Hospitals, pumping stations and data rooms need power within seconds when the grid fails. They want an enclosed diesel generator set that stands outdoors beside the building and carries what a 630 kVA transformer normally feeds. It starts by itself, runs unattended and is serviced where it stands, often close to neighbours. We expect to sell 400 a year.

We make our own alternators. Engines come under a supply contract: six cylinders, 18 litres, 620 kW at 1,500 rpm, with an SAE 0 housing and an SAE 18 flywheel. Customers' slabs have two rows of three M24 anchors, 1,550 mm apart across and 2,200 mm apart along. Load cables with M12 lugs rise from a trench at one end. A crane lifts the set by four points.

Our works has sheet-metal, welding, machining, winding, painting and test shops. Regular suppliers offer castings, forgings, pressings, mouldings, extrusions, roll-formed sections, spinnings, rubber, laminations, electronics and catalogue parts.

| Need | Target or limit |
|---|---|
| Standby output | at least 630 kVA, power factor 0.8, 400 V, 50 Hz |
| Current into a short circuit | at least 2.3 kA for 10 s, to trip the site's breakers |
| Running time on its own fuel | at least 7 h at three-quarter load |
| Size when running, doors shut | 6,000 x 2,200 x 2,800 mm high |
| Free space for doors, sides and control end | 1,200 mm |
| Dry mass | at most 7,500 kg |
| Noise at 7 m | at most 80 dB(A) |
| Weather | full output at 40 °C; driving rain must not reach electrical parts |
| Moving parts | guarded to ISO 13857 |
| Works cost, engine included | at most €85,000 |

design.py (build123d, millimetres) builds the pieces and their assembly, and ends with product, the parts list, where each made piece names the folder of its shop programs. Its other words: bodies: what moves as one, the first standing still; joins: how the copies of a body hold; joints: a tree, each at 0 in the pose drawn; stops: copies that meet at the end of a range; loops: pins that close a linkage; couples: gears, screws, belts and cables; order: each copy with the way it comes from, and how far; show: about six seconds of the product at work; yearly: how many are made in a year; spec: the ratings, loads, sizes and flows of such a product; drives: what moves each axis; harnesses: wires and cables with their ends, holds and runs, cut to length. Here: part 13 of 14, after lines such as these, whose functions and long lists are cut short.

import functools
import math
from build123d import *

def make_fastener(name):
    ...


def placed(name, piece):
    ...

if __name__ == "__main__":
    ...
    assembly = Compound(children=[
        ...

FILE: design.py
        *placed("Tapping screw 4.8x13", make_fastener("Tapping screw 4.8x13")),  # Tapping screw 4.8x13
        *placed("Tapping screw 5.5x19", make_fastener("Tapping screw 5.5x19")),  # Tapping screw 5.5x19
        *placed("Tapping screw 5.5x13", make_fastener("Tapping screw 5.5x13")),  # Tapping screw 5.5x13
        *placed("Bolt M6x16", make_fastener("Bolt M6x16")),  # Bolt M6x16
        *placed("Nut M6", make_fastener("Nut M6")),  # Nut M6
        *placed("Pan screw M5x8, thread lock", make_fastener("Pan screw M5x8, thread lock")),  # Pan screw M5x8, thread lock
        *placed("Countersunk screw M6x16, thread lock", make_fastener("Countersunk screw M6x16, thread lock")),  # Countersunk screw M6x16, thread lock
        *placed("Clinch nut M6", make_fastener("Clinch nut M6")),  # Clinch nut M6
        *placed("Bolt M6x16, thread lock", make_fastener("Bolt M6x16, thread lock")),  # Bolt M6x16, thread lock
        *placed("Bolt M16x45, thread lock", make_fastener("Bolt M16x45, thread lock")),  # Bolt M16x45, thread lock
        *placed("Bolt M20x45, thread lock", make_fastener("Bolt M20x45, thread lock")),  # Bolt M20x45, thread lock

        *placed("Flange bolt M12x40", make_fastener("Flange bolt M12x40")),  # Flange bolt M12x40
        *placed("Bolt M10x50, thread lock", make_fastener("Bolt M10x50, thread lock")),  # Bolt M10x50, thread lock
        *placed("Bolt M12x35, thread lock", make_fastener("Bolt M12x35, thread lock")),  # Bolt M12x35, thread lock
        *placed("Flange bolt M12x30", make_fastener("Flange bolt M12x30")),  # Flange bolt M12x30
        *placed("Bolt M12x30, thread lock", make_fastener("Bolt M12x30, thread lock")),  # Bolt M12x30, thread lock
        *placed("Bolt M10x16, thread lock", make_fastener("Bolt M10x16, thread lock")),  # Bolt M10x16, thread lock
        *placed("Bolt M12x25, thread lock", make_fastener("Bolt M12x25, thread lock")),  # Bolt M12x25, thread lock
        *placed("Bolt M16x35, thread lock", make_fastener("Bolt M16x35, thread lock")),  # Bolt M16x35, thread lock
        *placed("Shoulder bolt M8x12", make_fastener("Shoulder bolt M8x12")),  # Shoulder bolt M8x12
        *placed("Weld nut M12", make_fastener("Weld nut M12")),  # Weld nut M12
        *placed("Exhaust bolt M12x60", make_fastener("Exhaust bolt M12x60")),  # Exhaust bolt M12x60
        *placed("Exhaust bolt M12x75", make_fastener("Exhaust bolt M12x75")),  # Exhaust bolt M12x75
        *placed("Exhaust nut M12", make_fastener("Exhaust nut M12")),  # Exhaust nut M12
        *placed("Metal lock nut M8", make_fastener("Metal lock nut M8")),  # Metal lock nut M8
        *placed("Bolt M8x40", make_fastener("Bolt M8x40")),  # Bolt M8x40
        *placed("Bolt M12x45, thread lock", make_fastener("Bolt M12x45, thread lock")),  # Bolt M12x45, thread lock
        *placed("Bolt M12x55, thread lock", make_fastener("Bolt M12x55, thread lock")),  # Bolt M12x55, thread lock
        *placed("Bolt M6x40, thread lock", make_fastener("Bolt M6x40, thread lock")),  # Bolt M6x40, thread lock
        *placed("Bolt M8x25, thread lock", make_fastener("Bolt M8x25, thread lock")),  # Bolt M8x25, thread lock
        *placed("Bolt M6x25", make_fastener("Bolt M6x25")),  # Bolt M6x25
        *placed("Pan screw M4x6, thread lock", make_fastener("Pan screw M4x6, thread lock")),  # Pan screw M4x6, thread lock
        *placed("Bolt M8x35", make_fastener("Bolt M8x35")),  # Bolt M8x35
        *placed("Bolt M10x45", make_fastener("Bolt M10x45")),  # Bolt M10x45
        *placed("Metal lock nut M10", make_fastener("Metal lock nut M10")),  # Metal lock nut M10
        *placed("Combi bolt M12x50", make_fastener("Combi bolt M12x50")),  # Combi bolt M12x50
        *placed("Combi nut M12", make_fastener("Combi nut M12")),  # Combi nut M12
        *placed("Tapping screw 5.5x38", make_fastener("Tapping screw 5.5x38")),  # Tapping screw 5.5x38
        *placed("Bolt M8x80", make_fastener("Bolt M8x80")),  # Bolt M8x80
        *placed("Bolt M10x25, thread lock", make_fastener("Bolt M10x25, thread lock")),  # Bolt M10x25, thread lock
        *placed("Weld nut M10", make_fastener("Weld nut M10")),  # Weld nut M10
        *placed("Bolt M10x25", make_fastener("Bolt M10x25")),  # Bolt M10x25
        *placed("Nut M10", make_fastener("Nut M10")),  # Nut M10
        *placed("Bolt M6x25, thread lock", make_fastener("Bolt M6x25, thread lock")),  # Bolt M6x25, thread lock
        *placed("Bolt M8x30, thread lock", make_fastener("Bolt M8x30, thread lock")),  # Bolt M8x30, thread lock
        *placed("Bolt M6x55, thread lock", make_fastener("Bolt M6x55, thread lock")),  # Bolt M6x55, thread lock
        *placed("Pan screw M4x6", make_fastener("Pan screw M4x6")),  # Pan screw M4x6
        *placed("Bolt M12x70", make_fastener("Bolt M12x70")),  # Bolt M12x70
    ])
